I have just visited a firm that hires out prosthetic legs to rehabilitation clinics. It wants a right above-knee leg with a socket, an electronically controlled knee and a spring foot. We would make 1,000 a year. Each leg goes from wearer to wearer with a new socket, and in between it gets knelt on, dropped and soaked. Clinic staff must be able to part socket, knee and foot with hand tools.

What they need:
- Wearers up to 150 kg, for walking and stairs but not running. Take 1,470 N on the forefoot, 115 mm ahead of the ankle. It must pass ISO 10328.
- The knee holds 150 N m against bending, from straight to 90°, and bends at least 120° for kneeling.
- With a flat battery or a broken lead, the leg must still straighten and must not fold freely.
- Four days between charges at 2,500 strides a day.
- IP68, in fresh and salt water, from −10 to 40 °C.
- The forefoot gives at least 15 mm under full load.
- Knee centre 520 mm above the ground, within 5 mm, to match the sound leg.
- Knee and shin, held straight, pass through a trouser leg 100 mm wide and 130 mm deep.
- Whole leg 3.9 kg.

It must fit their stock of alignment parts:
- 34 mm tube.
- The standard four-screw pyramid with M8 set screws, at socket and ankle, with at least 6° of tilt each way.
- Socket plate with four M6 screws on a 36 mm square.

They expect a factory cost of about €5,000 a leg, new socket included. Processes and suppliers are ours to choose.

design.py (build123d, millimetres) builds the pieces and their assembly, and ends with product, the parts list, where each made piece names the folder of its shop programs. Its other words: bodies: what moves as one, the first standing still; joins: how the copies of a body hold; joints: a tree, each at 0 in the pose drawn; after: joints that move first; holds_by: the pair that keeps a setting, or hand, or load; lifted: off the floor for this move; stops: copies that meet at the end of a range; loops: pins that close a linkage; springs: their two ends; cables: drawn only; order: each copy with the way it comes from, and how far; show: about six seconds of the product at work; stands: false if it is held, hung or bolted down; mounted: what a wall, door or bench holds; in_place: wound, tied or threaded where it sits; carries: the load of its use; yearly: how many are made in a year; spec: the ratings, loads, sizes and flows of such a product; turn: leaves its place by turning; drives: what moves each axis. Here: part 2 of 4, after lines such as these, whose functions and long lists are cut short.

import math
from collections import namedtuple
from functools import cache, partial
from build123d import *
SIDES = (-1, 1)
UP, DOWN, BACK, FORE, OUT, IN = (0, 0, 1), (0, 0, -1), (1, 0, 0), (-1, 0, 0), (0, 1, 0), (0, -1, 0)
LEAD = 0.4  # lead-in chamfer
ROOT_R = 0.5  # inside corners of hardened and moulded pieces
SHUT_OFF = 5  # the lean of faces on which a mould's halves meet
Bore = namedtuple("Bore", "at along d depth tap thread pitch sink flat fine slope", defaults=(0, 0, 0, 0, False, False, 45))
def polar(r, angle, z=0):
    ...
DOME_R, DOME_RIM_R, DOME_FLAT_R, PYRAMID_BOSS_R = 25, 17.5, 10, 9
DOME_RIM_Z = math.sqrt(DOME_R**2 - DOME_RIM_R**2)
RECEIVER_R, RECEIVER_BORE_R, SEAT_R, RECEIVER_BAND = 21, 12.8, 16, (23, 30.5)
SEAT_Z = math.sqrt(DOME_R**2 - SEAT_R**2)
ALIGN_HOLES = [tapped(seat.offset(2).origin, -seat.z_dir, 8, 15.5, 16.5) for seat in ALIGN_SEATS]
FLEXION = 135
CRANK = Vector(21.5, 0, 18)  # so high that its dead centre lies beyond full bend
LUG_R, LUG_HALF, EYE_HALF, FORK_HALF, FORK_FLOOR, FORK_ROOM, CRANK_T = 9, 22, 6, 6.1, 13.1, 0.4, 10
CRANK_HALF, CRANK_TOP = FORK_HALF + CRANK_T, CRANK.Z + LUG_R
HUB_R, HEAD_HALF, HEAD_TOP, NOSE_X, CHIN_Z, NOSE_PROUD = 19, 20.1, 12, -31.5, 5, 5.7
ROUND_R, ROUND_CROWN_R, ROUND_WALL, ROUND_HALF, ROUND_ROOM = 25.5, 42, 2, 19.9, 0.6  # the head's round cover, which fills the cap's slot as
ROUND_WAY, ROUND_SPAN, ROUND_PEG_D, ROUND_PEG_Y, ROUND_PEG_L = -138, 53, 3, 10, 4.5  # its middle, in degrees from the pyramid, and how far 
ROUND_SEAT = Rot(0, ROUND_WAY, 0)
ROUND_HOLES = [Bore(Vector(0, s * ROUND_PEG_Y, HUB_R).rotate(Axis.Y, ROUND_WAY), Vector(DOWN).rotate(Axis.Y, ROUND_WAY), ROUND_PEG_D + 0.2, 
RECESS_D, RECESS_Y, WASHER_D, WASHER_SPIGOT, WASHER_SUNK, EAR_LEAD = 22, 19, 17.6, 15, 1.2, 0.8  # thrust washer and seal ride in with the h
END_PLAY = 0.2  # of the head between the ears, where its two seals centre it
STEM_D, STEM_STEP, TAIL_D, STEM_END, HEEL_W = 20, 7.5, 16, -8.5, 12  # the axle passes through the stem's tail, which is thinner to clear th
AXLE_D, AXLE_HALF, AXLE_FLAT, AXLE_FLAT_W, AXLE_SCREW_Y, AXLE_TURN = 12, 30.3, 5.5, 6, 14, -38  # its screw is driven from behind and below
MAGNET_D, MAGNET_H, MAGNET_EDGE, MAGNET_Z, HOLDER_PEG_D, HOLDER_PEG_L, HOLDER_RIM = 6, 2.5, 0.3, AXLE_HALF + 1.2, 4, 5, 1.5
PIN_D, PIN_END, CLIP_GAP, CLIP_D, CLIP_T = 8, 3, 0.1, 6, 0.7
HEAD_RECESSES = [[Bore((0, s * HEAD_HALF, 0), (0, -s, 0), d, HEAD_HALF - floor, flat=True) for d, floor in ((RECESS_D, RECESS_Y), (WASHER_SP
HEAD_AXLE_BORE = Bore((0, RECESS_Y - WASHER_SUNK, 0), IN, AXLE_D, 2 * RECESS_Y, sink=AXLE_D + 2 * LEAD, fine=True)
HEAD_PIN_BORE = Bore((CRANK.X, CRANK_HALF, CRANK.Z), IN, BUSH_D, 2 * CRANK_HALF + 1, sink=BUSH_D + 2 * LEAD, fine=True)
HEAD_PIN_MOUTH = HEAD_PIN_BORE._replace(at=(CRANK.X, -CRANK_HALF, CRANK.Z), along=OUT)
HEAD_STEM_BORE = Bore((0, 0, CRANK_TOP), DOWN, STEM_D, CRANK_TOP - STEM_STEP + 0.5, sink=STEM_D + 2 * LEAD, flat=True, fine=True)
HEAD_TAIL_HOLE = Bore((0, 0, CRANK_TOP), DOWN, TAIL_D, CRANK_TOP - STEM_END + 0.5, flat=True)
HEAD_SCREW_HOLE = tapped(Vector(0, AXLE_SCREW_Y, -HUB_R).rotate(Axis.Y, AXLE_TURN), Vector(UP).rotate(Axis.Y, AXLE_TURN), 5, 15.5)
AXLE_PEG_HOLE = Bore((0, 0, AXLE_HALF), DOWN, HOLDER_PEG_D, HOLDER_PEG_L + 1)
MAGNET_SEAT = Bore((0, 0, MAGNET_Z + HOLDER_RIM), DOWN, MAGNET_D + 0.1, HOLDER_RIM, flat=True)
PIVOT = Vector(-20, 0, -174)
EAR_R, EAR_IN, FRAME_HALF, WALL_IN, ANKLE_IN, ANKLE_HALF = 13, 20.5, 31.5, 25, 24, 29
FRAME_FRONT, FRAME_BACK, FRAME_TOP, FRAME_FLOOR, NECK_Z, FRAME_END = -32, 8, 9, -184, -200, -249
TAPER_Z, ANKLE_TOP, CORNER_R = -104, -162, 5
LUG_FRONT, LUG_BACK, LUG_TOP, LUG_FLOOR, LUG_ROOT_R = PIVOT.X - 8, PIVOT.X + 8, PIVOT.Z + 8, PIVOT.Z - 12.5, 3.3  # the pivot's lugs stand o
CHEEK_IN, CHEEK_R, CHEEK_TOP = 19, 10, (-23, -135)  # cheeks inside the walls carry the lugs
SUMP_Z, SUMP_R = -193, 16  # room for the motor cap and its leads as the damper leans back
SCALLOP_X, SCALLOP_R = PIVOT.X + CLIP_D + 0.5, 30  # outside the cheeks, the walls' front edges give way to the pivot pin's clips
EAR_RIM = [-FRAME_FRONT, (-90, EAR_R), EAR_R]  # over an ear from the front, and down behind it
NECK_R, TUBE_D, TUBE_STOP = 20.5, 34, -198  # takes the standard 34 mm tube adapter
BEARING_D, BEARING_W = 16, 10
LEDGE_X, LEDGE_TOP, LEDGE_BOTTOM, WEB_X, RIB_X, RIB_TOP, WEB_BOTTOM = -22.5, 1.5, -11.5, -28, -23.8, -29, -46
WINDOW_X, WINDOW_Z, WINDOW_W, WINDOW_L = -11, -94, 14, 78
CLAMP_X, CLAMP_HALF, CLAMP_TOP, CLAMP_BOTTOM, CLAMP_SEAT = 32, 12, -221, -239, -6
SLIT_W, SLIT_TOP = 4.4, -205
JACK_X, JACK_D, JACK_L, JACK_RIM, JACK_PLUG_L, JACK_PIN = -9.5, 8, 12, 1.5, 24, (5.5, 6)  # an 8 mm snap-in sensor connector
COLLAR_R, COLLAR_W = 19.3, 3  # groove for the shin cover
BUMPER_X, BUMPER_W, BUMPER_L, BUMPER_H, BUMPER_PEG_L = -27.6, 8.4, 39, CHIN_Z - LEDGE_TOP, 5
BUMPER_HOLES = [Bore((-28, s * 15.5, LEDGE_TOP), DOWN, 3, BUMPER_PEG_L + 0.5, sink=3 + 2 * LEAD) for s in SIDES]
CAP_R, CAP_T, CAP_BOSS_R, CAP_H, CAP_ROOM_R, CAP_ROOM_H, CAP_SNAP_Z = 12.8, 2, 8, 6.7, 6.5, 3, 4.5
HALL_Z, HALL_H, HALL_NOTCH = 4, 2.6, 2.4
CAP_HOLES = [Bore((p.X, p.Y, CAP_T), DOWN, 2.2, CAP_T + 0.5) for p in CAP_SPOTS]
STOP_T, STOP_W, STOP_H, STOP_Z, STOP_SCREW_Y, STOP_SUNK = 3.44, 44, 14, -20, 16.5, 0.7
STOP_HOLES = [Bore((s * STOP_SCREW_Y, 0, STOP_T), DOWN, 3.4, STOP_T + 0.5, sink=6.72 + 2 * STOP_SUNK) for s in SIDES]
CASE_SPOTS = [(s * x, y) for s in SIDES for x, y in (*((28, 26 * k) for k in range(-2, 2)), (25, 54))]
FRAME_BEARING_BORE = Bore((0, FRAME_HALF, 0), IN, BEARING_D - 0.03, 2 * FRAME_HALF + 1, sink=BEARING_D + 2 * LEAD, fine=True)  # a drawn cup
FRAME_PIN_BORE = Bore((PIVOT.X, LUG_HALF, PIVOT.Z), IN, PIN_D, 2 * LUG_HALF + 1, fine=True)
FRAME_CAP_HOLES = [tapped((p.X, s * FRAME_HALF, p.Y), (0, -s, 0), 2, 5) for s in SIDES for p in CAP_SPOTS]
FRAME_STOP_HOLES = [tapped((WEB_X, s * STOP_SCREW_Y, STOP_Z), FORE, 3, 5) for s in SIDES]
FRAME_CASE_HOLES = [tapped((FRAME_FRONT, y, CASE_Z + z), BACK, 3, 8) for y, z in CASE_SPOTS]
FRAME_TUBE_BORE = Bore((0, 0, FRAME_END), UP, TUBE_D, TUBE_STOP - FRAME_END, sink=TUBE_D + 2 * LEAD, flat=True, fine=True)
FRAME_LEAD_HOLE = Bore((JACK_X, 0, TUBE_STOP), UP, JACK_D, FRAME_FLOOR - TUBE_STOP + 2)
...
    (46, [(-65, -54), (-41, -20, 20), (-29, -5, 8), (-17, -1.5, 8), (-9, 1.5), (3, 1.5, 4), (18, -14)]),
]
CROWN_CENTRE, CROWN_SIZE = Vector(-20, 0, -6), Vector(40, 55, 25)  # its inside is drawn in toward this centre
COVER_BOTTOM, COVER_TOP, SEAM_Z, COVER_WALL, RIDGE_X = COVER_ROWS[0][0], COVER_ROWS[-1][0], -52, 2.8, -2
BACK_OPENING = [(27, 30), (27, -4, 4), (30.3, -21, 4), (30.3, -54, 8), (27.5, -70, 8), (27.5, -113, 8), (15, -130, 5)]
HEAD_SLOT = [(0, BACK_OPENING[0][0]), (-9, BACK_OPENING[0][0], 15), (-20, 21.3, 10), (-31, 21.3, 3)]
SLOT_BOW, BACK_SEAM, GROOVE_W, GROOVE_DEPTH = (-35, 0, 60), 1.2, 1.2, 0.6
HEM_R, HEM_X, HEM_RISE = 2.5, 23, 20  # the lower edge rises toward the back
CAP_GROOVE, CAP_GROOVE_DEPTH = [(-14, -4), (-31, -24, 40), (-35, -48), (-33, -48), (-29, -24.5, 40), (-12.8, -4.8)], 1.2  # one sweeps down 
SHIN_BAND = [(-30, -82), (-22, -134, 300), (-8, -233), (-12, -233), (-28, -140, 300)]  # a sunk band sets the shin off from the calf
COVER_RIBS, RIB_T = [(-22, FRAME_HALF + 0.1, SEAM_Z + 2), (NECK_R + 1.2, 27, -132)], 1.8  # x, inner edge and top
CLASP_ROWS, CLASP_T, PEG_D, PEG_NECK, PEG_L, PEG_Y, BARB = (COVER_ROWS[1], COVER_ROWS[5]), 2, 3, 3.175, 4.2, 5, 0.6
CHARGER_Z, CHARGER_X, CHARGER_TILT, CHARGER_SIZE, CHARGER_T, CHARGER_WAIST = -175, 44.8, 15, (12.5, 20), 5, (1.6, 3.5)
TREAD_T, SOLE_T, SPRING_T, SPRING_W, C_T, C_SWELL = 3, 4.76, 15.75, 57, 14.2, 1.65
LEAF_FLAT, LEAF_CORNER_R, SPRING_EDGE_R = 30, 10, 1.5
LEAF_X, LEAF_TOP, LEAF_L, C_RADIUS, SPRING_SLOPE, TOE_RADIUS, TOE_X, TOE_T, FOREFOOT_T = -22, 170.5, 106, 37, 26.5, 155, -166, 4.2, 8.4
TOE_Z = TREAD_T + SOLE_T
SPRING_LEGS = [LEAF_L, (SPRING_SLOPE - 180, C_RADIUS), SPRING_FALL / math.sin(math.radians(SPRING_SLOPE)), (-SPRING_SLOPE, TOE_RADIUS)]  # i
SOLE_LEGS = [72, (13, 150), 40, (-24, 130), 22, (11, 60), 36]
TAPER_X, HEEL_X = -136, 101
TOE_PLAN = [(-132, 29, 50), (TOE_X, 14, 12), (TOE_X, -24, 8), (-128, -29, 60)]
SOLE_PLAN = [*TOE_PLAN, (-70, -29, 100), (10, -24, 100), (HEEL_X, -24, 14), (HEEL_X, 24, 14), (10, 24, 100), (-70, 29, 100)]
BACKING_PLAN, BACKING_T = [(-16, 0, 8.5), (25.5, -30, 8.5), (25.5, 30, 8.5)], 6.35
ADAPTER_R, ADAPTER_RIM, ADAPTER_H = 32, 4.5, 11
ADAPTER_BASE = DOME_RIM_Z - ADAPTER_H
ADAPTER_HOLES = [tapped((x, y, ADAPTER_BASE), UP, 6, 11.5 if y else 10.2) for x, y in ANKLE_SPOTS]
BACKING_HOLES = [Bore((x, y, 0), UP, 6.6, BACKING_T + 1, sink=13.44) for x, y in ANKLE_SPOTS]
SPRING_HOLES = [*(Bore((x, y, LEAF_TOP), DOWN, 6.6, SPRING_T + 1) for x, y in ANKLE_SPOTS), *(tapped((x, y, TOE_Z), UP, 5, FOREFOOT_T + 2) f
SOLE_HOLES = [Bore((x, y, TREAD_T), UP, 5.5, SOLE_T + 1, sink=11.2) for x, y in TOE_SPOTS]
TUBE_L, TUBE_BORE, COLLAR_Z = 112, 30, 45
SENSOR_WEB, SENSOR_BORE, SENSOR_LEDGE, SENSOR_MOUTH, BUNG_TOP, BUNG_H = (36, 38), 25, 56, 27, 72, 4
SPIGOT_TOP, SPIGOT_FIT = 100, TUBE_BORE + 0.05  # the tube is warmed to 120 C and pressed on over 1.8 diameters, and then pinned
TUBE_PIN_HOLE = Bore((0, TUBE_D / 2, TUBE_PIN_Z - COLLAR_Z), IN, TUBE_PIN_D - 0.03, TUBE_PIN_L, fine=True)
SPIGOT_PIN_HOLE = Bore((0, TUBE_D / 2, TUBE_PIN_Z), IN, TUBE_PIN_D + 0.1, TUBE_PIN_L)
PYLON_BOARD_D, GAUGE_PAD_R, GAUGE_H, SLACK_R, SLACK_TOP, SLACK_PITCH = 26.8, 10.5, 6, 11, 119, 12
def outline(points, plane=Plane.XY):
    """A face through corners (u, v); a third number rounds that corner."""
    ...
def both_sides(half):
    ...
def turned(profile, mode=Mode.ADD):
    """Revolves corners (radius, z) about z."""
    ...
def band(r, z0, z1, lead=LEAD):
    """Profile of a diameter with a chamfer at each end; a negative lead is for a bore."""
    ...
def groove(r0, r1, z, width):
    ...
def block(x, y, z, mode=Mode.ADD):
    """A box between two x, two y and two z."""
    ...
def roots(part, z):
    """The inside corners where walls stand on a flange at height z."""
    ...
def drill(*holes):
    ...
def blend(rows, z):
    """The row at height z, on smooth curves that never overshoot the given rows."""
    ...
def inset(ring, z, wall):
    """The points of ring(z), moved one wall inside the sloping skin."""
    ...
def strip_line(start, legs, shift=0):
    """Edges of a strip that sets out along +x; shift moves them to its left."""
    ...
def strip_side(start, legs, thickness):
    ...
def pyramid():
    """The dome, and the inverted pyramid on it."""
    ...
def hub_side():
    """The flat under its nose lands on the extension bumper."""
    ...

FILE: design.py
def make_knee_head():
    tip, root = (Vector(WEB_X + STOP_T, 0, STOP_Z + s * HEEL_W / 2).rotate(Axis.Y, -FLEXION) for s in SIDES)
    with BuildPart() as p:
        extrude(hub_side(), HEAD_HALF, both=True)
        split(bisect_by=Plane.XY.offset(HEAD_TOP), keep=Keep.BOTTOM)
        extrude(round_plan(NOSE_PROUD), 2 * HUB_R, both=True, mode=Mode.INTERSECT)  # the nose is a lip that follows the round cover
        with BuildSketch(Plane.XZ) as crank:  # its flat heel lands on the flexion stop; the damper thrusts toward its crown
            Circle(HUB_R)
            with Locations((0, HEAD_TOP + HUB_R)):
                Rectangle(2 * HUB_R, 2 * HUB_R, mode=Mode.SUBTRACT)
            add(outline([(0, 0), (root.X, root.Z, 1), (tip.X, tip.Z, 1), (CRANK.X + LUG_R, CRANK.Z - LUG_R, 12), (CRANK.X + LUG_R, CRANK_TOP, LUG_R), (0, CRANK_TOP)]))
            fillet(crank.vertices().sort_by_distance((HUB_R, root.Z, 0))[0], 4.2)
        extrude(amount=CRANK_HALF, both=True)
        with BuildSketch(Plane.XY.offset(HEAD_TOP)):  # the boss that carries the pyramid
            Circle(CRANK_HALF)
        extrude(amount=CRANK_TOP - HEAD_TOP)
        block((FORK_FLOOR, 40), (-FORK_HALF, FORK_HALF), (-HUB_R, CRANK_TOP), Mode.SUBTRACT)
        with Locations(Pos(CRANK) * Rot(0, LEAN, 0)):  # under the eye, the fork's floor follows the rod
            block((-EYE_HALF - FORK_ROOM, EYE_HALF), (-FORK_HALF, FORK_HALF), (-2 * HUB_R, 0), Mode.SUBTRACT)
        drill(*HEAD_RECESSES[0], *HEAD_RECESSES[1], HEAD_AXLE_BORE, HEAD_PIN_BORE, HEAD_PIN_MOUTH, HEAD_STEM_BORE, HEAD_TAIL_HOLE, HEAD_SCREW_HOLE, *ROUND_HOLES)
    return p.part


def round_plan(grown):
    """The circle of the head cover's crown, cut through the knee axis toward the front."""
    with BuildSketch() as plan:
        with Locations((ROUND_CROWN_R - ROUND_R, 0)):
            Circle(ROUND_CROWN_R + grown)
    return plan.sketch


def round_body(wall):
    flanks = [(0, ROUND_HALF + 2.4), (-2 * HUB_R, ROUND_HALF - 2.4)]  # they lean, for draft
    return revolve(round_plan(-wall) & outline([*flanks, *((x, -y) for x, y in reversed(flanks))]), Axis.Y, mode=Mode.PRIVATE)


def round_side():
    """What the cover spans, from under the nose to short of the rod."""
    far = 4 * ROUND_R
    end = Vector(0, 0, far).rotate(Axis.Y, ROUND_WAY - ROUND_SPAN)
    return outline([(0, 0), (end.X, end.Z), (-far, end.Z), (-far, CHIN_Z + 1), (0, CHIN_Z + 1)], Plane.XZ)


def make_head_cover():
    with BuildPart() as p:
        add(round_body(0))
        add(round_body(ROUND_WALL), mode=Mode.SUBTRACT)
        extrude(ROUND_SEAT.inverse() * (round_side() - hub_side()), 2 * HEAD_HALF, both=True, mode=Mode.INTERSECT)
        with BuildSketch(Plane.XY.offset(HUB_R - ROUND_PEG_L)):  # two pegs place it on the hub
            with Locations(*[(0, s * ROUND_PEG_Y) for s in SIDES]):
                Circle(ROUND_PEG_D / 2 - 0.08)
        extrude(amount=ROUND_R - ROUND_WALL - 0.4 - HUB_R + ROUND_PEG_L, taper=-1)
        fillet([edge for face in p.faces() for wire in face.inner_wires() for edge in wire.edges()], ROOT_R)
    return p.part


def make_axle():
    with BuildPart() as p:
        turned([(0, -AXLE_HALF), *band(AXLE_FIT / 2, -AXLE_HALF, AXLE_HALF, 0.6), (0, AXLE_HALF)])
        block((-AXLE_D, AXLE_D), (AXLE_FLAT, AXLE_D), (AXLE_SCREW_Y - AXLE_FLAT_W / 2, AXLE_SCREW_Y + AXLE_FLAT_W / 2), Mode.SUBTRACT)
        drill(AXLE_PEG_HOLE)
    return p.part


def make_magnet_holder():
    # Keeps the encoder's magnet off the steel axle, which would short its field
    peg, end, rim = HOLDER_PEG_D / 2 - 0.03, AXLE_HALF - HOLDER_PEG_L, MAGNET_Z + HOLDER_RIM
    with BuildPart() as p:
        turned([(0, end), *band(peg, end, AXLE_HALF)[:2], (peg, AXLE_HALF), (4.5, AXLE_HALF), *band(4.5, AXLE_HALF, rim)[2:], (0, rim)])
        drill(MAGNET_SEAT)
    return p.part


def clevis_pin(lugs):
    """A pin with a clip's groove outside each lug; lugs is half the width over both."""
    end = lugs + PIN_END
    with BuildPart() as p:
        turned([(0, -end), *band(PIN_FIT / 2, -end, end), (0, end)])
        for s in SIDES:
            groove(CLIP_D / 2, PIN_D, s * (lugs + CLIP_GAP + CLIP_T / 2), CLIP_T + 0.1)
    return p.part


def make_pivot_pin():
    return clevis_pin(LUG_HALF)


def make_crank_pin():
    return clevis_pin(CRANK_HALF)


def make_thrust_washer():
    bore, spigot, face = AXLE_D / 2 + 0.1, WASHER_SPIGOT / 2 + 0.04, EAR_IN - RECESS_Y - END_PLAY / 2
    with BuildPart() as p:
        turned([(bore, -WASHER_SUNK + 0.1), *band(spigot, -WASHER_SUNK + 0.1, 0, 0.2)[:2], (spigot, 0), (WASHER_D / 2, 0), (WASHER_D / 2, face), (bore, face)])
    return p.part


def make_axle_cap():
    # Closed: the angle sensor is potted in the outer recess and reads the magnet through the wall
    pilot, end = BEARING_D / 2 - 0.03, EAR_IN + BEARING_W - FRAME_HALF
    with BuildPart() as p:
        turned([(0, CAP_ROOM_H), (CAP_ROOM_R, CAP_ROOM_H), (CAP_ROOM_R, end), *band(pilot, end, 0, 0.3)[:2], (pilot, 0), (CAP_R, 0), (CAP_R, CAP_T),
                (CAP_BOSS_R, CAP_T), *band(CAP_BOSS_R, CAP_T, CAP_H, 0.3)[2:], (CAP_ROOM_R, CAP_H), (CAP_ROOM_R, HALL_Z), (0, HALL_Z)])
        block((-HALL_NOTCH / 2, HALL_NOTCH / 2), (-CAP_R, 0), (HALL_Z, CAP_H), Mode.SUBTRACT)
        drill(*CAP_HOLES)
    return p.part

def make_frame():
    far = 50
    front_view = [(FRAME_HALF, far), (FRAME_HALF, TAPER_Z), (ANKLE_HALF, ANKLE_TOP), (ANKLE_HALF, FRAME_FLOOR + 4, 10), (NECK_R + 0.5, NECK_Z + 1.5, 8.5), (NECK_R + 0.5, FRAME_END)]
    ears = [(EAR_IN, -EAR_R - 1, 2), (WALL_IN, -EAR_R - 7, CORNER_R)]
    walls = [(WALL_IN, TAPER_Z), (WALL_IN - 0.4, ANKLE_TOP + 12), (ANKLE_IN, ANKLE_TOP), (ANKLE_IN, SUMP_Z, SUMP_R)]
    lugs = [(WALL_IN, TAPER_Z), (CHEEK_IN, LUG_TOP, CHEEK_R), (FORK_HALF, LUG_TOP), (FORK_HALF, LUG_FLOOR, LUG_ROOT_R)]
    with BuildPart() as p:
        with BuildSketch(Plane.XZ) as side:  # the walls widen to the whole depth of the neck, and lead the leg's moment into it
            add(outline([(0, 0), (0, EAR_R), (-EAR_R, EAR_R, 20), (FRAME_FRONT, FRAME_TOP, 2), (FRAME_FRONT, TAPER_Z - 6, 20), (-NECK_R, ANKLE_TOP, 60), (-NECK_R, FRAME_END),
                         (CLAMP_X, FRAME_END), (CLAMP_X, CLAMP_TOP, 4), (NECK_R, CLAMP_TOP + 8, 10), (NECK_R, ANKLE_TOP, 20), (FRAME_BACK, TAPER_Z, 20), (FRAME_BACK, 0)]))
            Circle(EAR_R)
            fillet(side.vertices().sort_by_distance((FRAME_BACK, -EAR_R, 0))[0], 10)
            with Locations((WINDOW_X, WINDOW_Z)):
                SlotOverall(WINDOW_L, WINDOW_W, rotation=90, mode=Mode.SUBTRACT)
            with Locations((SCALLOP_X - SCALLOP_R, PIVOT.Z)):
                Circle(SCALLOP_R, mode=Mode.SUBTRACT)
        extrude(amount=FRAME_HALF, both=True)
        corbel = [(LUG_BACK, CHEEK_TOP[1]), CHEEK_TOP, (LUG_FRONT, PIVOT.Z - PIN_D / 2, 20), (-NECK_R - 1, NECK_Z), (LUG_BACK, NECK_Z)]
        extrude(outline(corbel, Plane.XZ), LUG_HALF, both=True)
        extrude(outline(both_sides(front_view), Plane.YZ), far, both=True, mode=Mode.INTERSECT)
        # The fork is open from back to front, but for the bridge: a ledge for the bumper, a web for the flexion stop and a rib under it
        for half, floor in (
            (walls, LUG_BACK),
            ([(EAR_IN, far), *ears, *lugs], LEDGE_X),
            ([(EAR_IN, far), (EAR_IN, LEDGE_TOP)], -far),
            ([(EAR_IN - 0.5, LEDGE_BOTTOM, CORNER_R), ears[1], *lugs], RIB_X),
            ([(EAR_IN - 0.5, LEDGE_BOTTOM, CORNER_R), ears[1], (WALL_IN, RIB_TOP, CORNER_R)], WEB_X),
            ([(WALL_IN, WEB_BOTTOM, CORNER_R), *lugs], -far),
        ):
            extrude(outline(both_sides(half), Plane.YZ.offset(floor)), 2 * far, mode=Mode.SUBTRACT)
        for s in SIDES:  # the ears' rims lead the axle seals in
            rim = Plane.XZ * Wire(strip_line((FRAME_FRONT, EAR_R), EAR_RIM))
            lead_in = [(s * (EAR_IN - 0.2), EAR_R - EAR_LEAD - 0.2), (s * (EAR_IN + EAR_LEAD + 0.2), EAR_R + 0.2), (s * (EAR_IN - 0.2), EAR_R + 0.2)]
            sweep(outline(lead_in, Plane.YZ.offset(FRAME_FRONT)), rim, mode=Mode.SUBTRACT)
        with BuildSketch(Plane.XY.offset(NECK_Z)):  # round neck with the clamp's lugs
            Rectangle(2 * far, 2 * far)
            with BuildSketch(mode=Mode.SUBTRACT) as neck:
                Circle(NECK_R)
                Rectangle(far, 2 * CLAMP_HALF, align=(Align.MIN, Align.CENTER))
                fillet(neck.vertices().filter_by_position(Axis.X, 1, NECK_R), 8.5)
        extrude(amount=FRAME_END - NECK_Z, mode=Mode.SUBTRACT)
        with BuildSketch(Plane.XY.offset(LEDGE_TOP)):  # the ledge is hollowed for the head's round cover
            add(round_plan(ROUND_ROOM))
            Rectangle(-2 * LEDGE_X - 1, 2 * far, mode=Mode.SUBTRACT)
        extrude(amount=LEDGE_BOTTOM - CORNER_R - LEDGE_TOP, mode=Mode.SUBTRACT)
        groove(NECK_R, far, FRAME_END, 2 * (CLAMP_BOTTOM - FRAME_END))
        groove(COLLAR_R, far, COVER_BOTTOM + COLLAR_W / 2, COLLAR_W)
        with BuildSketch(Plane.YZ):
            SlotCenterPoint((0, FRAME_END), (0, SLIT_TOP), SLIT_W)
        extrude(amount=far, mode=Mode.SUBTRACT)
        drill(FRAME_BEARING_BORE, FRAME_BEARING_BORE._replace(at=(0, -FRAME_HALF, 0), along=OUT), FRAME_PIN_BORE, FRAME_TUBE_BORE, FRAME_LEAD_HOLE, FRAME_DRAIN)
        drill(*FRAME_CAP_HOLES, *FRAME_STOP_HOLES, *FRAME_CASE_HOLES, *FRAME_CLAMP_HOLES, *BUMPER_HOLES)
    return p.part


def make_bumper():
    # Solid polyurethane of 65 Shore D: it bears the whole toe load, so that the head never meets the ledge
    with BuildPart() as p:
        with BuildSketch():
            with Locations((BUMPER_X, 0)):
                RectangleRounded(BUMPER_W, BUMPER_L, 1.5)
        extrude(amount=BUMPER_H, taper=1)
        extrude(round_plan(ROUND_ROOM), BUMPER_H, taper=-1, mode=Mode.SUBTRACT)
        with BuildSketch():
            with Locations(*[hole.at[:2] for hole in BUMPER_HOLES]):
                Circle(BUMPER_HOLES[0].d / 2 + 0.15)
        extrude(amount=-BUMPER_PEG_L, taper=1)
    return p.part


def make_flexion_stop():
    # The flat stop, for the full bend. The others are wedges that clear the head's cover: this face turned 7.5, 15 or 22.5 degrees about the knee axis
    with BuildPart() as p:
        with BuildSketch():
            SlotOverall(STOP_W, STOP_H)
        extrude(amount=STOP_T)
        drill(*STOP_HOLES)
    return p.part


# ======== Damper
def block_plan(front, less=0):
    """The valve block from above: from the corners given as front, along the side and the facet to the back, and mirrored."""
    c, s, facet = math.cos(math.radians(VALVE_ANGLE)), math.sin(math.radians(VALVE_ANGLE)), FACET_R - less
    side, back = BLOCK_HALF - less, BLOCK_BACK - less
    half = [*front, ((facet - side * s) / c, side, 4 - less), (back, (facet - back * c) / s, 8 - less)]
    return [*half, *((p[0], -p[1], *p[2:]) for p in reversed(half))]


def make_cylinder():
    with BuildPart() as p:
        turned([(0, BARREL_BOTTOM), (BARREL_R, BARREL_BOTTOM), (BARREL_R, BARREL_TOP), (0, BARREL_TOP)])
        with BuildSketch(Plane.XZ):
            SlotCenterPoint((0, BARREL_BOTTOM / 2), (0, 0), 2 * LUG_R)
        extrude(amount=EYE_HALF, both=True)
        flank = polar(BARREL_R, 90 + VALVE_ANGLE)
        shoulder = flank.X + (BLOCK_HALF - flank.Y) / math.tan(math.radians(VALVE_ANGLE))
        extrude(outline(block_plan([(flank.X, flank.Y), (shoulder, BLOCK_HALF, 8)]), Plane.XY.offset(BLOCK_BOTTOM)), BLOCK_TOP - BLOCK_BOTTOM)
        slope = [(VALVE_R - SLOPE_R, BLOCK_TOP), (SLOPE_X, BLOCK_TOP, SLOPE_R), (BLOCK_BACK, BLOCK_STEP), (BLOCK_BACK, BARREL_TOP)]  # the socket's neck lies over it at full bend
        extrude(outline(slope, Plane.XZ), BLOCK_HALF, both=True, mode=Mode.SUBTRACT)
        for span in (*((z - FIN_GAP / 2, z + FIN_GAP / 2) for z in FIN_LEVELS), (REBATE_Z, BLOCK_TOP)):  # cooling fins, and room for the housing's round edge
            for s in SIDES:
                block((0, BLOCK_BACK), (s * (BLOCK_HALF - FIN_DEPTH), s * (BLOCK_HALF + 1)), span, Mode.SUBTRACT)
        for s, z0, z1 in WAIST_SPANS:
            pocket = outline([(-BARREL_R, z0), (WAIST_X, z0, WAIST_R), (WAIST_X, z1, WAIST_R), (-BARREL_R, z1)], Plane.XZ.offset(-s * WAIST_HALF))
            extrude(pocket, BLOCK_HALF, dir=(0, s, 0), mode=Mode.SUBTRACT)
        drill(*CYLINDER_BORES, *CYLINDER_LEADS, CYLINDER_EYE, *BLOCK_BORES, *BLOCK_LEADS, *CHECK_BORES, *RETURN_WAYS, *RISERS, RISER_FOOT, END_WAY, GALLERY, *CROSS_WAYS)
        drill(RELIEF_BORE, RELIEF_THROAT, RELIEF_INLET, RELIEF_DRAIN, *HOOD_SCREW_HOLES, *SHROUD_HOLES)
    return p.part


SHROUD_PULL = Vector(BACK).rotate(Axis.Y, -SHROUD_DRAFT)


def shroud_body(wall):
    """The damper housing's outside; with a wall, the room in it."""
    back, half, top, r = SHROUD_BACK - wall, SHROUD_HALF - wall, BLOCK_TOP + SHROUD_WALL - wall, SHROUD_BEND_R - wall
    fall = math.atan2(BLOCK_TOP - BLOCK_STEP, BLOCK_BACK - SLOPE_X)
    brow = SLOPE_X + (SHROUD_WALL + SHROUD_PLAY - wall) / math.sin(fall) - (top - BLOCK_TOP) / math.tan(fall)
    knee, hem = Vector(back, BLOCK_BOTTOM - HOOD_FLANGE - 1), Vector(SHROUD_HEM[0] - wall, SHROUD_HEM[1])
    end, mouth = 2 * hem - knee, half + back * math.tan(math.radians(SHROUD_DRAFT))
    with BuildPart() as p:
        extrude(outline([(0, -mouth), (back, -half, SHROUD_PLAN_R - wall), (back, half, SHROUD_PLAN_R - wall), (0, mouth)], Plane.XY.offset(end.Y)), top - end.Y)
        foot = (back + 5, top - (back + 5 - brow) * math.tan(fall))
        extrude(outline([(0, top), (brow, top, r), foot, (foot[0], 0), (0, 0)], Plane.XZ), mouth, both=True, mode=Mode.INTERSECT)
        fillet([edge for edge in p.edges() if edge.bounding_box().min.Z > foot[1] and edge.center().X > 1 and (abs(edge.center().Y) > 1 or edge.center().X > back - 1)], SHROUD_EDGE_R - wall)
        split(bisect_by=Plane((knee.X, 0, knee.Y), z_dir=(hem.Y - knee.Y, 0, knee.X - hem.X)))  # its hem tucks in toward the motor cap
        split(bisect_by=Plane((SHROUD_HEM[0], 0, SHROUD_HEM[1]), z_dir=Vector(UP).rotate(Axis.Y, -SHROUD_DRAFT - SHUT_OFF)))
    return p.part


def shroud_skin():
    with BuildPart() as p:
        add(shroud_body(0))
        with BuildSketch(Plane.YZ.offset(SHROUD_BACK)):  # sunk panel, and the ring under it
            with Locations((0, PANEL_Z)):
                RectangleRounded(*PANEL_SIZE)
            with Locations((0, BUTTON_Z)):
                Circle(BUTTON_R[0])
        extrude(amount=-SUNK, taper=20, mode=Mode.SUBTRACT)
        with BuildSketch(Plane.YZ.offset(SHROUD_BACK - SUNK)):
            with Locations((0, BUTTON_Z)):
                Circle(BUTTON_R[1])
        extrude(amount=SUNK, taper=20)
    return p.part


def shroud_extent():
    """The housing's sides end short of the frame; two tabs reach on beside the barrel."""
    tab = [(2 * SHROUD_BACK, SHROUD_BACK), (SHROUD_FRONT, SHROUD_BACK), (SHROUD_FRONT, BLOCK_HALF, 1.5), (SHROUD_TAB_X, BLOCK_HALF - 1.5, 2)]
    with BuildPart() as p:
        with BuildSketch():
            add(outline([*tab, *((c[0], -c[1], *c[2:]) for c in reversed(tab))]))
            Circle(BARREL_R + 0.3, mode=Mode.SUBTRACT)
        extrude(amount=2 * BARREL_TOP)
        rake = [(0, 0), (SHROUD_FRONT + SHROUD_RAKE_Z * math.tan(math.radians(SHROUD_RAKE)), 0), (SHROUD_FRONT, SHROUD_RAKE_Z), (0, SHROUD_RAKE_Z + SHROUD_FRONT)]
        extrude(outline(rake, Plane.XZ), SHROUD_BACK, both=True, mode=Mode.SUBTRACT)
    return p.part


def shroud_shell():
    with BuildPart() as p:
        add(shroud_skin())
        add(shroud_body(SHROUD_WALL), mode=Mode.SUBTRACT)
        add(shroud_extent(), mode=Mode.INTERSECT)
        for s in SIDES:
            with BuildSketch(*(Plane((SLOPE_X, s * VENT_Y, z), OUT, SHROUD_PULL) for z in VENT_LEVELS)):
                SlotOverall(*(size + 1 for size in VENT_SIZE), rotation=s * VENT_SLANT)
            extrude(amount=SHROUD_BACK - SLOPE_X + 1, taper=SHROUD_DRAFT, mode=Mode.SUBTRACT)
    return p.part


def make_damper_housing():
    with BuildPart() as p:
        add(shroud_shell())
        drill(*SHROUD_SCREW_WAYS)
    return p.part


def make_gland():
    spigot, start, bore = GLAND_D / 2 - 0.03, BARREL_TOP - GLAND_THREAD_L, ROD_D / 2 + 0.05
    floor = ROD_SEAL_Z + GLIDE_GROOVE / 2  # the rod's seal goes in unbent, and the guide closes its groove
    with BuildPart() as p:
        turned([(GUIDE_D / 2, GLAND_BOTTOM), *band(spigot, GLAND_BOTTOM, start, 0.6)[:2], (spigot, start), *band(GLAND_THREAD / 2, start, BARREL_TOP, 0.7)[:2],
                (GLAND_THREAD / 2, BARREL_TOP), (BARREL_R, BARREL_TOP), *band(BARREL_R, BARREL_TOP, GLAND_TOP, 1)[2:], (WIPER_D / 2, GLAND_TOP),
                (WIPER_D / 2, GLAND_TOP - WIPER_H), (bore, GLAND_TOP - WIPER_H), (bore, floor), (GUIDE_D / 2, floor)])
        groove(GLAND_D / 2 - 1.15, BARREL_R, GLAND_SEAL_Z, 2)
        groove(GLAND_THREAD / 2 - 0.8, BARREL_R, BARREL_TOP - 1, 2)
        drill(*GLAND_HOLES)
    return p.part


def make_wiper():
    lip, heel = ROD_D / 2 - 0.1, ROD_D / 2 + 0.5
    with BuildPart() as p:
        turned([(heel, 0), (WIPER_D / 2, 0), (WIPER_D / 2, WIPER_H), (lip, WIPER_H), (lip, WIPER_H - 0.5)])
    return p.part


def make_piston():
    spigot = PISTON_SPIGOT_D / 2
    with BuildPart() as p:
        turned([(STUD_D / 2, PISTON_BOTTOM), *band(spigot, PISTON_BOTTOM, PISTON_SEAT, 1)[:2], (spigot, PISTON_SEAT), *band(BORE_D / 2 - 0.04, PISTON_SEAT, PISTON_TOP), (STUD_D / 2, PISTON_TOP)])
        groove(BORE_D / 2 - GLIDE_DEPTH, BARREL_R, PISTON_SEAL_Z, GLIDE_GROOVE)
    return p.part


def make_piston_rod():
    top, stud, r = ROD_TOP, STUD_D / 2, ROD_FIT / 2
    with BuildPart() as p:
        turned([(0, PISTON_TOP - STUD_L), *band(stud, PISTON_TOP - STUD_L, top + STUD_L, 0.9), (0, top + STUD_L)])
        turned([(0, PISTON_TOP), *band(r, PISTON_TOP, top, ROD_EDGE)[:2], (r, top - ROD_LEAD[1]), (r - ROD_LEAD[0], top), (0, top)])  # the cone leads the seal on
        for z0, z1 in UNDERCUTS:
            turned([(UNDERCUT_D / 2, z0, ROOT_R), (ROD_D, z0), (ROD_D, z1), (UNDERCUT_D / 2, z1, ROOT_R)], Mode.SUBTRACT)
    return p.part


def make_rod_eye():
    with BuildPart() as p:
        with BuildSketch(Plane.XZ) as side:
            Circle(EYE_R)
            add(outline(both_sides([(EYE_HALF, 0), (EYE_END_W / 2, -EYE_L)])))
            fillet(side.vertices().filter_by_position(Axis.Y, -EYE_R, -1), 6)
        extrude(amount=EYE_HALF, both=True)
        drill(EYE_BORE, EYE_THREAD)
    return p.part


def make_valve_sleeve():
    land, nose, feed = SLEEVE_FIT / 2, NOSE_FIT / 2, 2 * LOWER_PORT - NOSE_Z
    with BuildPart() as p:
        turned([(0, SLEEVE_BOTTOM), *band(SLEEVE_TAIL / 2, SLEEVE_BOTTOM, feed)[:2], *SLEEVE_SEAT, (land, feed - 0.85), (nose, feed),
                (FEED_D / 2, feed), (FEED_D / 2, NOSE_Z), (nose, NOSE_Z), *band(nose, NOSE_Z, SLEEVE_TOP, 0.2)[2:], (0, SLEEVE_TOP)])  # the waist feeds both ports, so that the spool is balanced
        drill(*SLEEVE_HOLES, SLEEVE_HOLES[0]._replace(d=SPOOL_D, flat=True))
        groove(0, SPOOL_D / 2 + 0.2, SPOOL_SHOULDER + RUN_OUT_W / 2, RUN_OUT_W)  # run-out for the hone
        for d, z in zip((SLEEVE_D, NOSE_D), SLEEVE_SEALS):
            groove(d / 2 - 0.8, SLEEVE_D, z, 1.3)
        with BuildSketch(Plane.XY.offset(SLEEVE_LEDGE)):  # the sweep of the stop pin leaves two posts, which end the spool's turn
            for start in (0, 180):
                Polygon((0, 0), *(tuple(polar(SLEEVE_D, start + VALVE_TURN * k / 2))[:2] for k in range(3)), align=None)
            for angle in (0, VALVE_TURN):
                Rectangle(2 * SLEEVE_D, STOP_PIN_D, rotation=angle)
        extrude(amount=SLEEVE_TOP - SLEEVE_LEDGE, mode=Mode.SUBTRACT)
        drill(VALVE_PORT, RETURN_LEG_HOLE)
    return p.part


def metering_floor():
    return Edge.make_three_point_arc(*(polar(SPOOL_FIT / 2 - depth, -angle) for angle, depth in METER_DEPTHS))


def safe_floor():
    middle, along = polar(SPOOL_FIT / 2 - SAFE_DEPTH, -SAFE_ANGLE), polar(PORT_D, 90 - SAFE_ANGLE)
    return Edge.make_line(middle + along, middle - along)


def make_valve_spool():
    spindle, neck, r = SPINDLE_D / 2, SPOOL_NECK / 2, SPOOL_FIT / 2
    with BuildPart() as p:
        turned([(0, SPINDLE_END), *band(spindle, SPINDLE_END, SPOOL_SHOULDER, 0.3)[:2], (spindle, SPOOL_SHOULDER), (neck, SPOOL_SHOULDER), (neck, SPOOL_LAND),
                (r, SPOOL_LAND), *band(r, SPOOL_LAND, SPOOL_TOP, 0.3)[2:], (0, SPOOL_TOP)])
        for z in SPOOL_GROOVES:  # these even out the pressure round it, so that it floats in its bore
            groove(r - 0.25, SPOOL_D, z, 0.5)
        for s in SIDES:  # the tang that the motor's shaft turns
            block((-r, r), (s * TANG_T / 2, s * r), (SPINDLE_END, SPINDLE_END + TANG_L), Mode.SUBTRACT)
        block((-SPOOL_D, SPOOL_D), (-RETURN_SLOT / 2, RETURN_SLOT / 2), (SPOOL_TOP - SPOOL_SLOT_DEPTH, SPOOL_TOP), Mode.SUBTRACT)
        for floor in (metering_floor(), safe_floor()):  # a groove tapers away from each port, and meters stance over 35 degrees of turn
            with BuildSketch(Plane.XY.offset(LOWER_PORT)):
                with PolarLocations(0, 2):
                    add(Face(Wire([floor, *Wire.make_polygon([floor @ 1, 2 * (floor @ 1), 3 * (floor @ 0), floor @ 0], close=False).edges()])))
            extrude(amount=METER_W / 2, both=True, mode=Mode.SUBTRACT)
        drill(SPOOL_WAY, SPOOL_DRAIN, VALVE_PORT, STOP_PIN_HOLE)
    return p.part


def return_legs():
    """Centre lines of a return spring's legs, from the coils to their tips: one stands in the sleeve's post, the other lies in the spool's slot."""
    z, end = SLEEVE_TOP + RETURN_BEND, RETURN_START + RETURN_WIND
    lower = Plane(polar(RETURN_R, RETURN_START, z), polar(1, RETURN_START - 90), polar(1, RETURN_START))
    upper = Plane(polar(RETURN_R, end, z + RETURN_PITCH * RETURN_WIND / 360), polar(1, end + 90), UP)
    return [plane * Wire(strip_line((0, 0), legs)) for plane, legs in ((lower, [RETURN_RUN, (90, RETURN_BEND), RETURN_LEG]), (upper, [(RETURN_HOOK, RETURN_BEND), RETURN_TAIL]))]


def make_opening_spring():
    legs, r = return_legs(), RETURN_WIRE / 2 + 0.01
    with BuildPart() as p:
        low, high = (legs[0] @ 0).Z - r, (legs[1] @ 0).Z + r
        turned([(RETURN_R - r, low), (RETURN_R + r, low), (RETURN_R + r, high), (RETURN_R - r, high)])
        for leg in legs:
            with BuildSketch(Plane(leg @ 0, z_dir=leg % 0)):
                Circle(RETURN_WIRE / 2)
            sweep(path=leg)
    return p.part


def make_closing_spring():
    with BuildPart() as p:
        add(make_opening_spring())
        mirror(about=Plane.XZ, mode=Mode.REPLACE)
    return p.part


def make_valve_motor():
    nose, end = SLEEVE_BOTTOM, MOTOR_TOP - MOTOR_L
    with BuildPart() as p:
        turned([(0, end), (MOTOR_D / 2, end, 0.5), (MOTOR_D / 2, MOTOR_TOP), (MOTOR_NOSE / 2, MOTOR_TOP), (MOTOR_NOSE / 2, nose), (0, nose)])
        for z in (end + 4, MOTOR_TOP - 10):  # encoder, motor, gearhead
            groove(MOTOR_D / 2 - 0.3, MOTOR_D, z, 0.4)
        drill(Bore((0, 0, nose), DOWN, 3.06, 7.05, flat=True))
    return p.part


def make_motor_shaft():
    top, slot = SLEEVE_BOTTOM - 0.1, TANG_T / 2 + 0.03
    with BuildPart() as p:
        turned([(0, SLEEVE_BOTTOM - 7), *band(1.5, SLEEVE_BOTTOM - 7, top, 0.2), (0, top)])
        block((-2, 2), (-slot, slot), (SPINDLE_END - 0.2, top), Mode.SUBTRACT)
    return p.part


def make_compensator_piston():
    top, end = FLOAT_Z + FLOAT_H, FLOAT_Z - FLOAT_SPIGOT
    with BuildPart() as p:
        turned([(0, end), *band(4, end, top + FLOAT_PIP), (0, top + FLOAT_PIP)])
        turned([(0, FLOAT_Z), *band(STORE_D / 2 - 0.06, FLOAT_Z, top), (0, top)])
        groove(STORE_D / 2 - 1.75, STORE_D, FLOAT_Z + FLOAT_H / 2, 2.65)
        drill(FLOAT_ROD_HOLE)
    return p.part


def make_compensator_cup():
    body, thread = CUP_BORE / 2 + 1.2, CUP_THREAD / 2
    with BuildPart() as p:
        turned([(0, HOOD_FLOOR), *band(4, HOOD_FLOOR, CUP_FLOOR)[:2], (4, CUP_FLOOR - 2), (body, CUP_FLOOR - 2), (body, BLOCK_BOTTOM - 2), (thread + 0.4, BLOCK_BOTTOM - 2),
                (thread + 0.4, BLOCK_BOTTOM), (thread, BLOCK_BOTTOM), *band(thread, BLOCK_BOTTOM, CUP_RIM, 0.7)[2:], (0, CUP_RIM)])
        groove(thread - 0.8, CUP_THREAD, BLOCK_BOTTOM + 0.8, 1.6)
        drill(Bore((0, 0, CUP_RIM), DOWN, CUP_BORE, CUP_RIM - CUP_FLOOR, flat=True), CUP_SCREW_HOLE, CUP_SEAL_SEAT, CUP_VENT)
    return p.part

def cord_groove(plan):
    """The O-ring's groove round a room, whose outline plan(0) gives."""
    return plan(CORD_LIP + CORD_GROOVE) - plan(CORD_LIP)


def laid_o_ring(plan):
    path = plan(CORD_LINE).face().outer_wire()
    with BuildPart() as p:
        with BuildSketch(Plane(path @ 0, z_dir=path % 0)):
            Circle(CORD_D / 2)
        sweep(path=path)
    return p.part


def hood_plan(grown):
    """The room round both motors and the cup, with a waist for the barrel."""
    with BuildSketch(Plane.XY.offset(BLOCK_BOTTOM)) as plan:
        with BuildLine():
            ThreePointArc(VALVES[1], (HOOD_WAIST, 0), VALVES[0])
            Polyline(VALVES[0], (HOOD_BACK, 0), VALVES[1])
        make_face()
        offset(amount=HOOD_R + grown)
    return plan.sketch


def hood_body(wall, floor):
    with BuildPart() as p:
        extrude(hood_plan(wall), BLOCK_BOTTOM - floor, dir=DOWN)
        draft(p.faces().filter_by(lambda face: abs(face.normal_at().Z) < 0.5), Plane.XY.offset(BLOCK_BOTTOM), -HOOD_DRAFT)
        fillet(p.edges().group_by(Axis.Z)[0], 0.8 + wall / 2)
    return p.part


def hood_room():
    with BuildPart() as p:
        add(hood_body(0, HOOD_FLOOR))
        extrude(cord_groove(hood_plan), CORD_DEPTH, dir=DOWN)
    return p.part


def make_motor_cap():
    with BuildPart() as p:
        add(hood_body(HOOD_WALL, HOOD_BOTTOM))
        with BuildSketch(Plane.XY.offset(BLOCK_BOTTOM)):
            for spot, valve in zip(HOOD_SPOTS, VALVES):
                SlotCenterPoint(((spot[0] + valve.X) / 2, (spot[1] + valve.Y) / 2), spot, 2 * HOOD_EAR_R)
        extrude(amount=-HOOD_FLANGE)
        extrude(hood_plan(CORD_RIM), HOOD_FLANGE, dir=DOWN)
        with BuildSketch(Plane.XY.offset(HOOD_FLOOR - WELL_L)):
            with Locations(*VALVES):
                Circle(WELL_D / 2 + 1.4)
        extrude(amount=WELL_L, taper=-1)
        fillet(roots(p.part, BLOCK_BOTTOM - HOOD_FLANGE), ROOT_R)
        add(hood_room(), mode=Mode.SUBTRACT)
        drill(Bore((STORE_X, 0, HOOD_FLOOR), DOWN, 3.2, WELL_L, flat=True), *HOOD_LEAD_HOLES)
        drill(*(Bore((x, y, BLOCK_BOTTOM), DOWN, 3.4, HOOD_FLANGE, flat=True) for x, y in HOOD_SPOTS))
    return p.part


def make_motor_gasket():
    return laid_o_ring(hood_plan)


def make_cap_potting():
    return make_ring(LEAD_D, WELL_D, WELL_L)


def make_coil(coil):
    return make_ring(coil.outer - 2 * coil.wire, coil.outer, coil.fitted)


# ======== Electronics
def case_plan(grown):
    with BuildSketch() as plan:
        RectangleRounded(ROOM_W + 2 * grown, ROOM_L + 2 * grown, ROOM_R + grown)
    return plan.sketch


def case_body(wall):
    """The room inside the case, deep for the cell and shallow for the board; with a wall, its outside."""
    step = CELL_Y - CELL_SIZE[1] / 2 - 0.5 - wall / 2
    with BuildPart() as p:
        extrude(case_plan(wall), CELL_DEPTH + wall, taper=CASE_DRAFT)
        lower = [(-ROOM_L, BOARD_DEPTH + wall), (step - 4, BOARD_DEPTH + wall), (step, CELL_DEPTH + wall), (-ROOM_L, CELL_DEPTH + wall)]
        extrude(outline(lower, Plane.YZ), ROOM_W, both=True, mode=Mode.SUBTRACT)
        fillet(p.edges().filter_by_position(Axis.Z, BOARD_DEPTH - 0.1, 2 * CELL_DEPTH), 0.6 + wall)
    return p.part


def lead_duct(start, end):
    """The duct's bore between two distances outward from the room."""
    with BuildPart() as p:
        for run in (start, end):
            with BuildSketch(Plane((0, -ROOM_L / 2 - run, LEAD_Z), BACK, IN)):
                flare = run * math.tan(math.radians(CASE_DRAFT))
                RectangleRounded(DUCT_W + 2 * flare, DUCT_H + 2 * flare, 1.5 + flare)
        loft()
    return p.part


def make_electronics_case():
    with BuildPart() as spout:
        with BuildSketch():
            with Locations((0, -ROOM_L / 2)):
                Rectangle(DUCT_W + 2 * CASE_WALL + 0.6, 2 * DUCT_L + 0.4)
        extrude(amount=LEAD_Z + DUCT_H / 2 + CASE_WALL, taper=CASE_DRAFT)
        fillet(spout.edges().group_by(Axis.Z)[-1].filter_by(Axis.Y), 3)
    with BuildPart() as p:
        extrude(outline(both_sides(CASE_RIM)), CASE_FLANGE)
        add(case_body(CASE_WALL))
        fillet(roots(p.part, CASE_FLANGE), ROOT_R)
        add(spout.part)
        add([case_body(0), lead_duct(-0.5, DUCT_L + 1)], mode=Mode.SUBTRACT)
        extrude(cord_groove(case_plan), CORD_DEPTH, dir=UP, mode=Mode.SUBTRACT)
        with BuildSketch(Plane.XY.offset(BOARD_Z)):
            with Locations(*BOSS_SPOTS):
                Circle(BOSS_R)
        extrude(amount=BOARD_DEPTH - BOARD_Z, taper=-CASE_DRAFT)
        with BuildSketch(Plane.XY.offset(BOARD_DEPTH)):  # the bosses stand out of the wall, so that their holes stay blind
            with Locations(*BOSS_SPOTS):
                Circle(BOSS_R)
        extrude(amount=BOARD_Z + BOSS_HOLE + 1 - BOARD_DEPTH, taper=CASE_DRAFT)
        drill(*(Bore((x, y, BOARD_Z), UP, 1.75, BOSS_HOLE, flat=True) for x, y in BOSS_SPOTS))
        drill(*(Bore((x, y, 0), UP, 3.4, CASE_FLANGE, flat=True) for x, y in CASE_SPOTS))
    return p.part


def make_cell_guard():
    # An arch over the cell, which passes the load of kneeling or a fall to the frame
    side, top, foot = ROOM_W / 2 + CASE_WALL + GUARD_GAP, CELL_DEPTH + CASE_WALL + GUARD_GAP, CASE_FLANGE + GUARD_T
    outer = [(side / 3, top + GUARD_CROWN, 30), (side + GUARD_T, top + GUARD_T - 0.3, 2.5), (side + GUARD_T, foot, 1), (GUARD_HALF, foot, 0.8), (GUARD_HALF, CASE_FLANGE, 0.5)]
    with BuildPart() as p:
        extrude(outline(both_sides([*outer, (side, CASE_FLANGE, 0.5), (side, top, 1)]), Plane.XZ.offset(-GUARD_Y[0])), GUARD_Y[1] - GUARD_Y[0], dir=OUT)
        drill(*GUARD_HOLES)
    return p.part


def make_case_lid():
    with BuildPart() as p:
        extrude(outline(both_sides(CASE_RIM)), LID_T)
        with Locations(*CASE_SPOTS):
            Hole(1.7)
    return p.part


def make_case_gasket():
    return laid_o_ring(case_plan)


def make_case_potting():
    with BuildPart() as p:
        add(lead_duct(0, DUCT_L))
        drill(*(Bore((x, -ROOM_L / 2, LEAD_Z), IN, LEAD_D, DUCT_L, flat=True) for x in LEAD_SPOTS))
    return p.part


def make_slab(width, length, height, corner=1):
    with BuildPart() as p:
        with BuildSketch():
            RectangleRounded(width, length, corner)
        extrude(amount=height)
    return p.part


def make_cell_pad():
    return make_slab(*PAD_SIZE, 3)


def make_main_board():
    with BuildPart() as p:
        add(make_slab(BOARD_W, BOARD_L, BOARD_T))
        with Locations(*BOARD_SPOTS):
            Hole(1.2)
    return p.part


# ======== Protector
def cover_ring(z):
    """Creases and the control points of the bowed panels between them, from the front round the inner side."""
    front, half, crease_x, crease_y, back, back_half = blend(COVER_ROWS, z)
    d = RIDGE_X - front
    side = [(front + 0.13 * d, 0.58 * half), (front + 0.36 * d, half - 0.5), (RIDGE_X, half), ((RIDGE_X + crease_x) / 2, 0.7 * half + 0.3 * crease_y), (crease_x, crease_y), (back, back_half)]
    return [Vector(front - 0.13 * d, 0, z), *(Vector(x, -y, z) for x, y in side), *(Vector(x, y, z) for x, y in reversed(side))]


@cache
def cover_body(z0, z1, wall=0):
    count, wires = round((z1 - z0) / 7), []
    for k in range(count + 1):
        ring = inset(cover_ring, z0 + (z1 - z0) * k / count, wall)
        panels = ((12, 0, 1), (1, 2, 3), (3, 4, 5), (5, 6), (6, 7), (7, 8), (8, 9, 10), (10, 11, 12))
        wires.append(Wire([Edge.make_bezier(*(ring[i] for i in panel)) for panel in panels]))
    return Solid.make_loft(wires)


HEM = Plane((HEM_X, 0, COVER_BOTTOM), OUT, Vector(UP).rotate(Axis.Y, -HEM_RISE))
CHARGER_SEAT = Plane((CHARGER_X, 0, CHARGER_Z), OUT, Vector(BACK).rotate(Axis.Y, CHARGER_TILT))
CLASP_SEATS = [Plane((row[5], 0, row[0]), OUT, BACK) for row in CLASP_ROWS]


def sunk_panels(z0, z1, shape, depth):
    """What shallow panels with this side view take off the skin between two heights."""
    with BuildPart() as p:
        extrude(outline(shape, Plane.XZ), 50, both=True)
        add(cover_body(z0, z1, depth), mode=Mode.SUBTRACT)
    return p.part


def shin_cover_skin():
    with BuildPart() as p:
        add(cover_body(COVER_BOTTOM, SEAM_Z))
        fillet(p.faces().sort_by(Axis.Z)[0].edges(), HEM_R)
        split(bisect_by=HEM)
        add(sunk_panels(COVER_BOTTOM, SEAM_Z, SHIN_BAND, GROOVE_DEPTH), mode=Mode.SUBTRACT)
    return p.part


def shin_cover_room():
    with BuildPart() as p:
        add(cover_body(COVER_BOTTOM + COVER_WALL, SEAM_Z + 1, COVER_WALL))
        split(bisect_by=HEM.offset(COVER_WALL))
        for x, y, top in COVER_RIBS:
            for s in SIDES:
                block((x - RIB_T / 2, x + RIB_T / 2), (s * y, s * 50), (COVER_BOTTOM, top), Mode.SUBTRACT)
        with Locations((0, 0, COVER_BOTTOM)):  # this collar snaps into the frame's neck
            Cylinder(COLLAR_R, 2 * COVER_WALL + 1)
    return p.part


def shin_cover_openings():
    with BuildPart() as p:
        add(back_opening())
        block((0, 70), (-BACK_SEAM / 2, BACK_SEAM / 2), (COVER_BOTTOM - 1, SEAM_Z))
        with BuildSketch(CHARGER_SEAT):
            Ellipse(*(r - 2 * BARB for r in CHARGER_SIZE))
        extrude(amount=-CHARGER_T - 1)
        with BuildSketch(CHARGER_SEAT.offset(-CHARGER_WAIST[0])):
            Ellipse(*(r + GROOVE_W for r in CHARGER_SIZE))
        extrude(amount=CHARGER_T + 2)
        with BuildSketch(*CLASP_SEATS):
            with Locations(*[(s * PEG_Y, 0) for s in SIDES]):
                Circle(PEG_D / 2)
        extrude(amount=PEG_L + 2, both=True)
    return p.part


def make_shin_cover():
    with BuildPart() as p:
        add(shin_cover_skin())
        add(shin_cover_room(), mode=Mode.SUBTRACT)
        add(shin_cover_openings(), mode=Mode.SUBTRACT)
    return p.part


def crown(wall):
    def drawn_in(*point):
        return [c + (v - c) * (1 - wall / size) for v, c, size in zip(point, CROWN_CENTRE, CROWN_SIZE)]

    sections = []
    for y, top in both_sides(CROWN_ROWS[::-1]):
        corners = [(*drawn_in(x, y, z)[::2], *r) for x, z, *r in (*top, (top[-1][0] + 2, 1.5 * SEAM_Z), (top[0][0] - 2, 1.5 * SEAM_Z))]
        sections.append(outline(corners, Plane.XZ.offset(drawn_in(0, y, 0)[1])).face().outer_wire())
    return Solid.make_loft(sections, ruled=True)


def knee_cap_skin():
    with BuildPart() as p:
        add(cover_body(SEAM_Z, COVER_TOP))
        add(crown(0), mode=Mode.INTERSECT)
        add(sunk_panels(SEAM_Z, COVER_TOP, CAP_GROOVE, CAP_GROOVE_DEPTH), mode=Mode.SUBTRACT)
    return p.part


def knee_cap_room():
    with BuildPart() as p:
        add(cover_body(SEAM_Z - 1, COVER_TOP, COVER_WALL))
        add(crown(COVER_WALL), mode=Mode.INTERSECT)
        for s in SIDES:  # rings that snap over the axle caps
            with BuildSketch(Plane((0, s * (FRAME_HALF + CAP_SNAP_Z), 0), DOWN, (0, s, 0))):
                Circle(CAP_BOSS_R + 1.9)
                Circle(CAP_BOSS_R + 0.05, mode=Mode.SUBTRACT)
                Rectangle(CAP_R, 4, align=(Align.MIN, Align.CENTER), mode=Mode.SUBTRACT)  # lets the sensor's lead out
            extrude(amount=8, mode=Mode.SUBTRACT)
    return p.part


def back_opening():
    return extrude(outline(both_sides(BACK_OPENING), Plane.YZ), 70, mode=Mode.PRIVATE)


def head_slot():
    return extrude(outline([*HEAD_SLOT, SLOT_BOW, *((c[0], -c[1], *c[2:]) for c in reversed(HEAD_SLOT))]), COVER_TOP, mode=Mode.PRIVATE)


def make_knee_cap():
    with BuildPart() as p:
        add(knee_cap_skin())
        add(knee_cap_room(), mode=Mode.SUBTRACT)
        add([back_opening(), head_slot()], mode=Mode.SUBTRACT)
    return p.part


def make_clasp():
    with BuildPart() as p:
        extrude(outline([(-9, -3, 2.5), (13, -6, 5), (13, 6, 5), (-9, 3, 2.5)]), CLASP_T)
        with BuildSketch():  # a peg on each side of the seam
            with Locations(*[(s * PEG_Y, 0) for s in SIDES]):
                Circle(PEG_D / 2)
        extrude(amount=-PEG_NECK)
        with BuildSketch(Plane.XY.offset(-PEG_NECK)):  # their heads button through the cover
            with Locations(*[(s * PEG_Y, 0) for s in SIDES]):
                Circle(PEG_D / 2 + BARB)
        extrude(amount=PEG_NECK - PEG_L)
    return p.part


def make_charging_receiver():
    with BuildPart() as p:
        for less, top, bottom in ((0, 0, CHARGER_WAIST[0]), (2 * BARB, *CHARGER_WAIST), (BARB, CHARGER_WAIST[1], CHARGER_T)):  # the cover's lip lies in its waist
            with BuildSketch(Plane.XY.offset(-top)):
                Ellipse(*(r - less for r in CHARGER_SIZE))
            extrude(amount=top - bottom)
        drill(*(Bore((0, s * 9, 0), DOWN, 2, 0.4, flat=True) for s in SIDES))
    return p.part


# ======== Pylon
def make_pylon_tube():
    with BuildPart() as p:
        turned([*band(TUBE_D / 2 - 0.02, 0, TUBE_L), *band(TUBE_BORE / 2, TUBE_L, 0, -LEAD)])
        drill(TUBE_PIN_HOLE)
    return p.part


def make_sensor_end():
    spigot, mouth, bore = SPIGOT_FIT / 2, SENSOR_MOUTH / 2, SENSOR_BORE / 2
    with BuildPart() as p:
        turned([(RECEIVER_BORE_R, SEAT_Z), (SEAT_R + 1, SEAT_Z), *((RECEIVER_R, z) for z in RECEIVER_BAND), (TUBE_D / 2, RECEIVER_BAND[1] + 5),
                (TUBE_D / 2, COLLAR_Z), (spigot, COLLAR_Z, ROOT_R), (spigot, SPIGOT_TOP - 2), (spigot - LEAD, SPIGOT_TOP), *band(mouth, SPIGOT_TOP, 0, -LEAD)[:2],
                (mouth, SENSOR_LEDGE), (bore, SENSOR_LEDGE), (bore, SENSOR_WEB[1], ROOT_R), (0, SENSOR_WEB[1]), (0, SENSOR_WEB[0]), (RECEIVER_BORE_R, SENSOR_WEB[0], ROOT_R)])
        Sphere(DOME_R, mode=Mode.SUBTRACT)
        drill(*ALIGN_HOLES, SPIGOT_PIN_HOLE)
    return p.part


def make_wall_gauge():
    r, z = SENSOR_BORE / 2, COLLAR_Z - GAUGE_H  # under the tube's end, where the wall carries the whole load
    with BuildPart() as p:
        turned([(r - 0.5, z), (r - 0.02, z), (r - 0.02, COLLAR_Z), (r - 0.5, COLLAR_Z)])
        block((0, r), (-3, 3), (z, COLLAR_Z), Mode.INTERSECT)
    return p.part


def make_pylon_board():
    return make_ring(3, PYLON_BOARD_D, BOARD_T)


def make_pylon_jack():
    r, pin, depth = JACK_D / 2 - 0.03, JACK_PIN[0] / 2, JACK_PIN[1] - JACK_RIM
    with BuildPart() as p:
        turned([(0, depth), (pin, depth), (pin, -JACK_RIM), (r + 1, -JACK_RIM), (r + 1, 0), (r, 0), *band(r, 0, JACK_L)[2:], (0, JACK_L)])
        groove(0, pin + 0.3, 1, 1)
    return p.part


def make_pylon_plug():
    r, pin, depth, end = JACK_D / 2 + 0.5, JACK_PIN[0] / 2, JACK_PIN[1] - JACK_RIM, -JACK_RIM - JACK_PLUG_L
    with BuildPart() as p:
        turned([(0, end), (2, end), (r, end + 9, 3), (r, -JACK_RIM), (pin, -JACK_RIM), *band(pin + 0.3, 0.5, 1.5, 0.3), (pin, depth), (0, depth)])
    return p.part


def make_pylon_bung():
    # Slit with a knife, to go round the lead; sealant closes the slit
    return make_ring(LEAD_GRIP, SENSOR_MOUTH + 0.6, BUNG_H)


# ======== Foot
def make_foot_pyramid():
    with BuildPart() as p:
        add(pyramid())
        turned([(0, ADAPTER_BASE), (ADAPTER_R, ADAPTER_BASE), (ADAPTER_R, ADAPTER_BASE + ADAPTER_RIM, 2), (DOME_RIM_R, DOME_RIM_Z - 1), (DOME_RIM_R, DOME_RIM_Z), (0, DOME_RIM_Z)])
        Box(3 * ADAPTER_R, SPRING_W, 3 * DOME_R, mode=Mode.INTERSECT)
        drill(*ADAPTER_HOLES)
    return p.part


def make_backing_plate():
    with BuildPart() as p:
        extrude(outline(BACKING_PLAN), BACKING_T)
        drill(*BACKING_HOLES)
    return p.part


def spring_side():
    """Thickest under the screws and at the back of the C, where the toe load has its longest lever, and thinner from there to the toe."""
    outer, inner, thin = (strip_line((LEAF_X, LEAF_TOP), SPRING_LEGS, -t) for t in (0, C_T, FOREFOOT_T))
    bend = Pos(-C_SWELL, 0) * inner[1]
    leaf = Wire.make_polygon([outer[0] @ 0, *((x, LEAF_TOP - SPRING_T) for x in (LEAF_X, LEAF_FLAT)), bend @ 0], close=False).edges()
    toe = Wire.make_polygon([thin[3] @ 1, (TAPER_X, TOE_Z + FOREFOOT_T), (TOE_X, TOE_Z + TOE_T), (TOE_X, TOE_Z), outer[3] @ 1], close=False).edges()
    return Plane.XZ * Face(Wire([*outer, *leaf, bend, Edge.make_line(bend @ 1, thin[3] @ 0), thin[3], *toe]))


def sole_side():
    return strip_side((TOE_X, TREAD_T + SOLE_T / 2), SOLE_LEGS, SOLE_T)


def make_main_spring():
    with BuildPart() as p:
        extrude(spring_side(), SPRING_W / 2, both=True)
        fillet([edge for k in (0, -1) for edge in p.faces().sort_by(Axis.Y)[k].edges()], SPRING_EDGE_R)
        with BuildSketch(Plane.XY.offset(LEAF_TOP)):  # the leaf's corners
            with Locations((LEAF_X, 0)):
                Rectangle(2 * LEAF_CORNER_R, 2 * SPRING_W)
                RectangleRounded(LEAF_L, SPRING_W + 0.2, LEAF_CORNER_R, align=(Align.MIN, Align.CENTER), mode=Mode.SUBTRACT)
        extrude(amount=-SPRING_T - 1, mode=Mode.SUBTRACT)
        extrude(outline([*TOE_PLAN, (150, TOE_PLAN[-1][1]), (150, TOE_PLAN[0][1])]), 2 * LEAF_TOP, mode=Mode.INTERSECT)
        drill(*SPRING_HOLES)
    return p.part


def make_sole_plate():
    with BuildPart() as p:
        extrude(sole_side(), SPRING_W, both=True)
        extrude(outline(SOLE_PLAN), 40, mode=Mode.INTERSECT)
        drill(*SOLE_HOLES)
    return p.part


def tread_plan(grown, z=0):
    with BuildSketch(Plane.XY.offset(z)) as plan:
        add(outline(SOLE_PLAN))
        offset(amount=grown)
    return plan.sketch
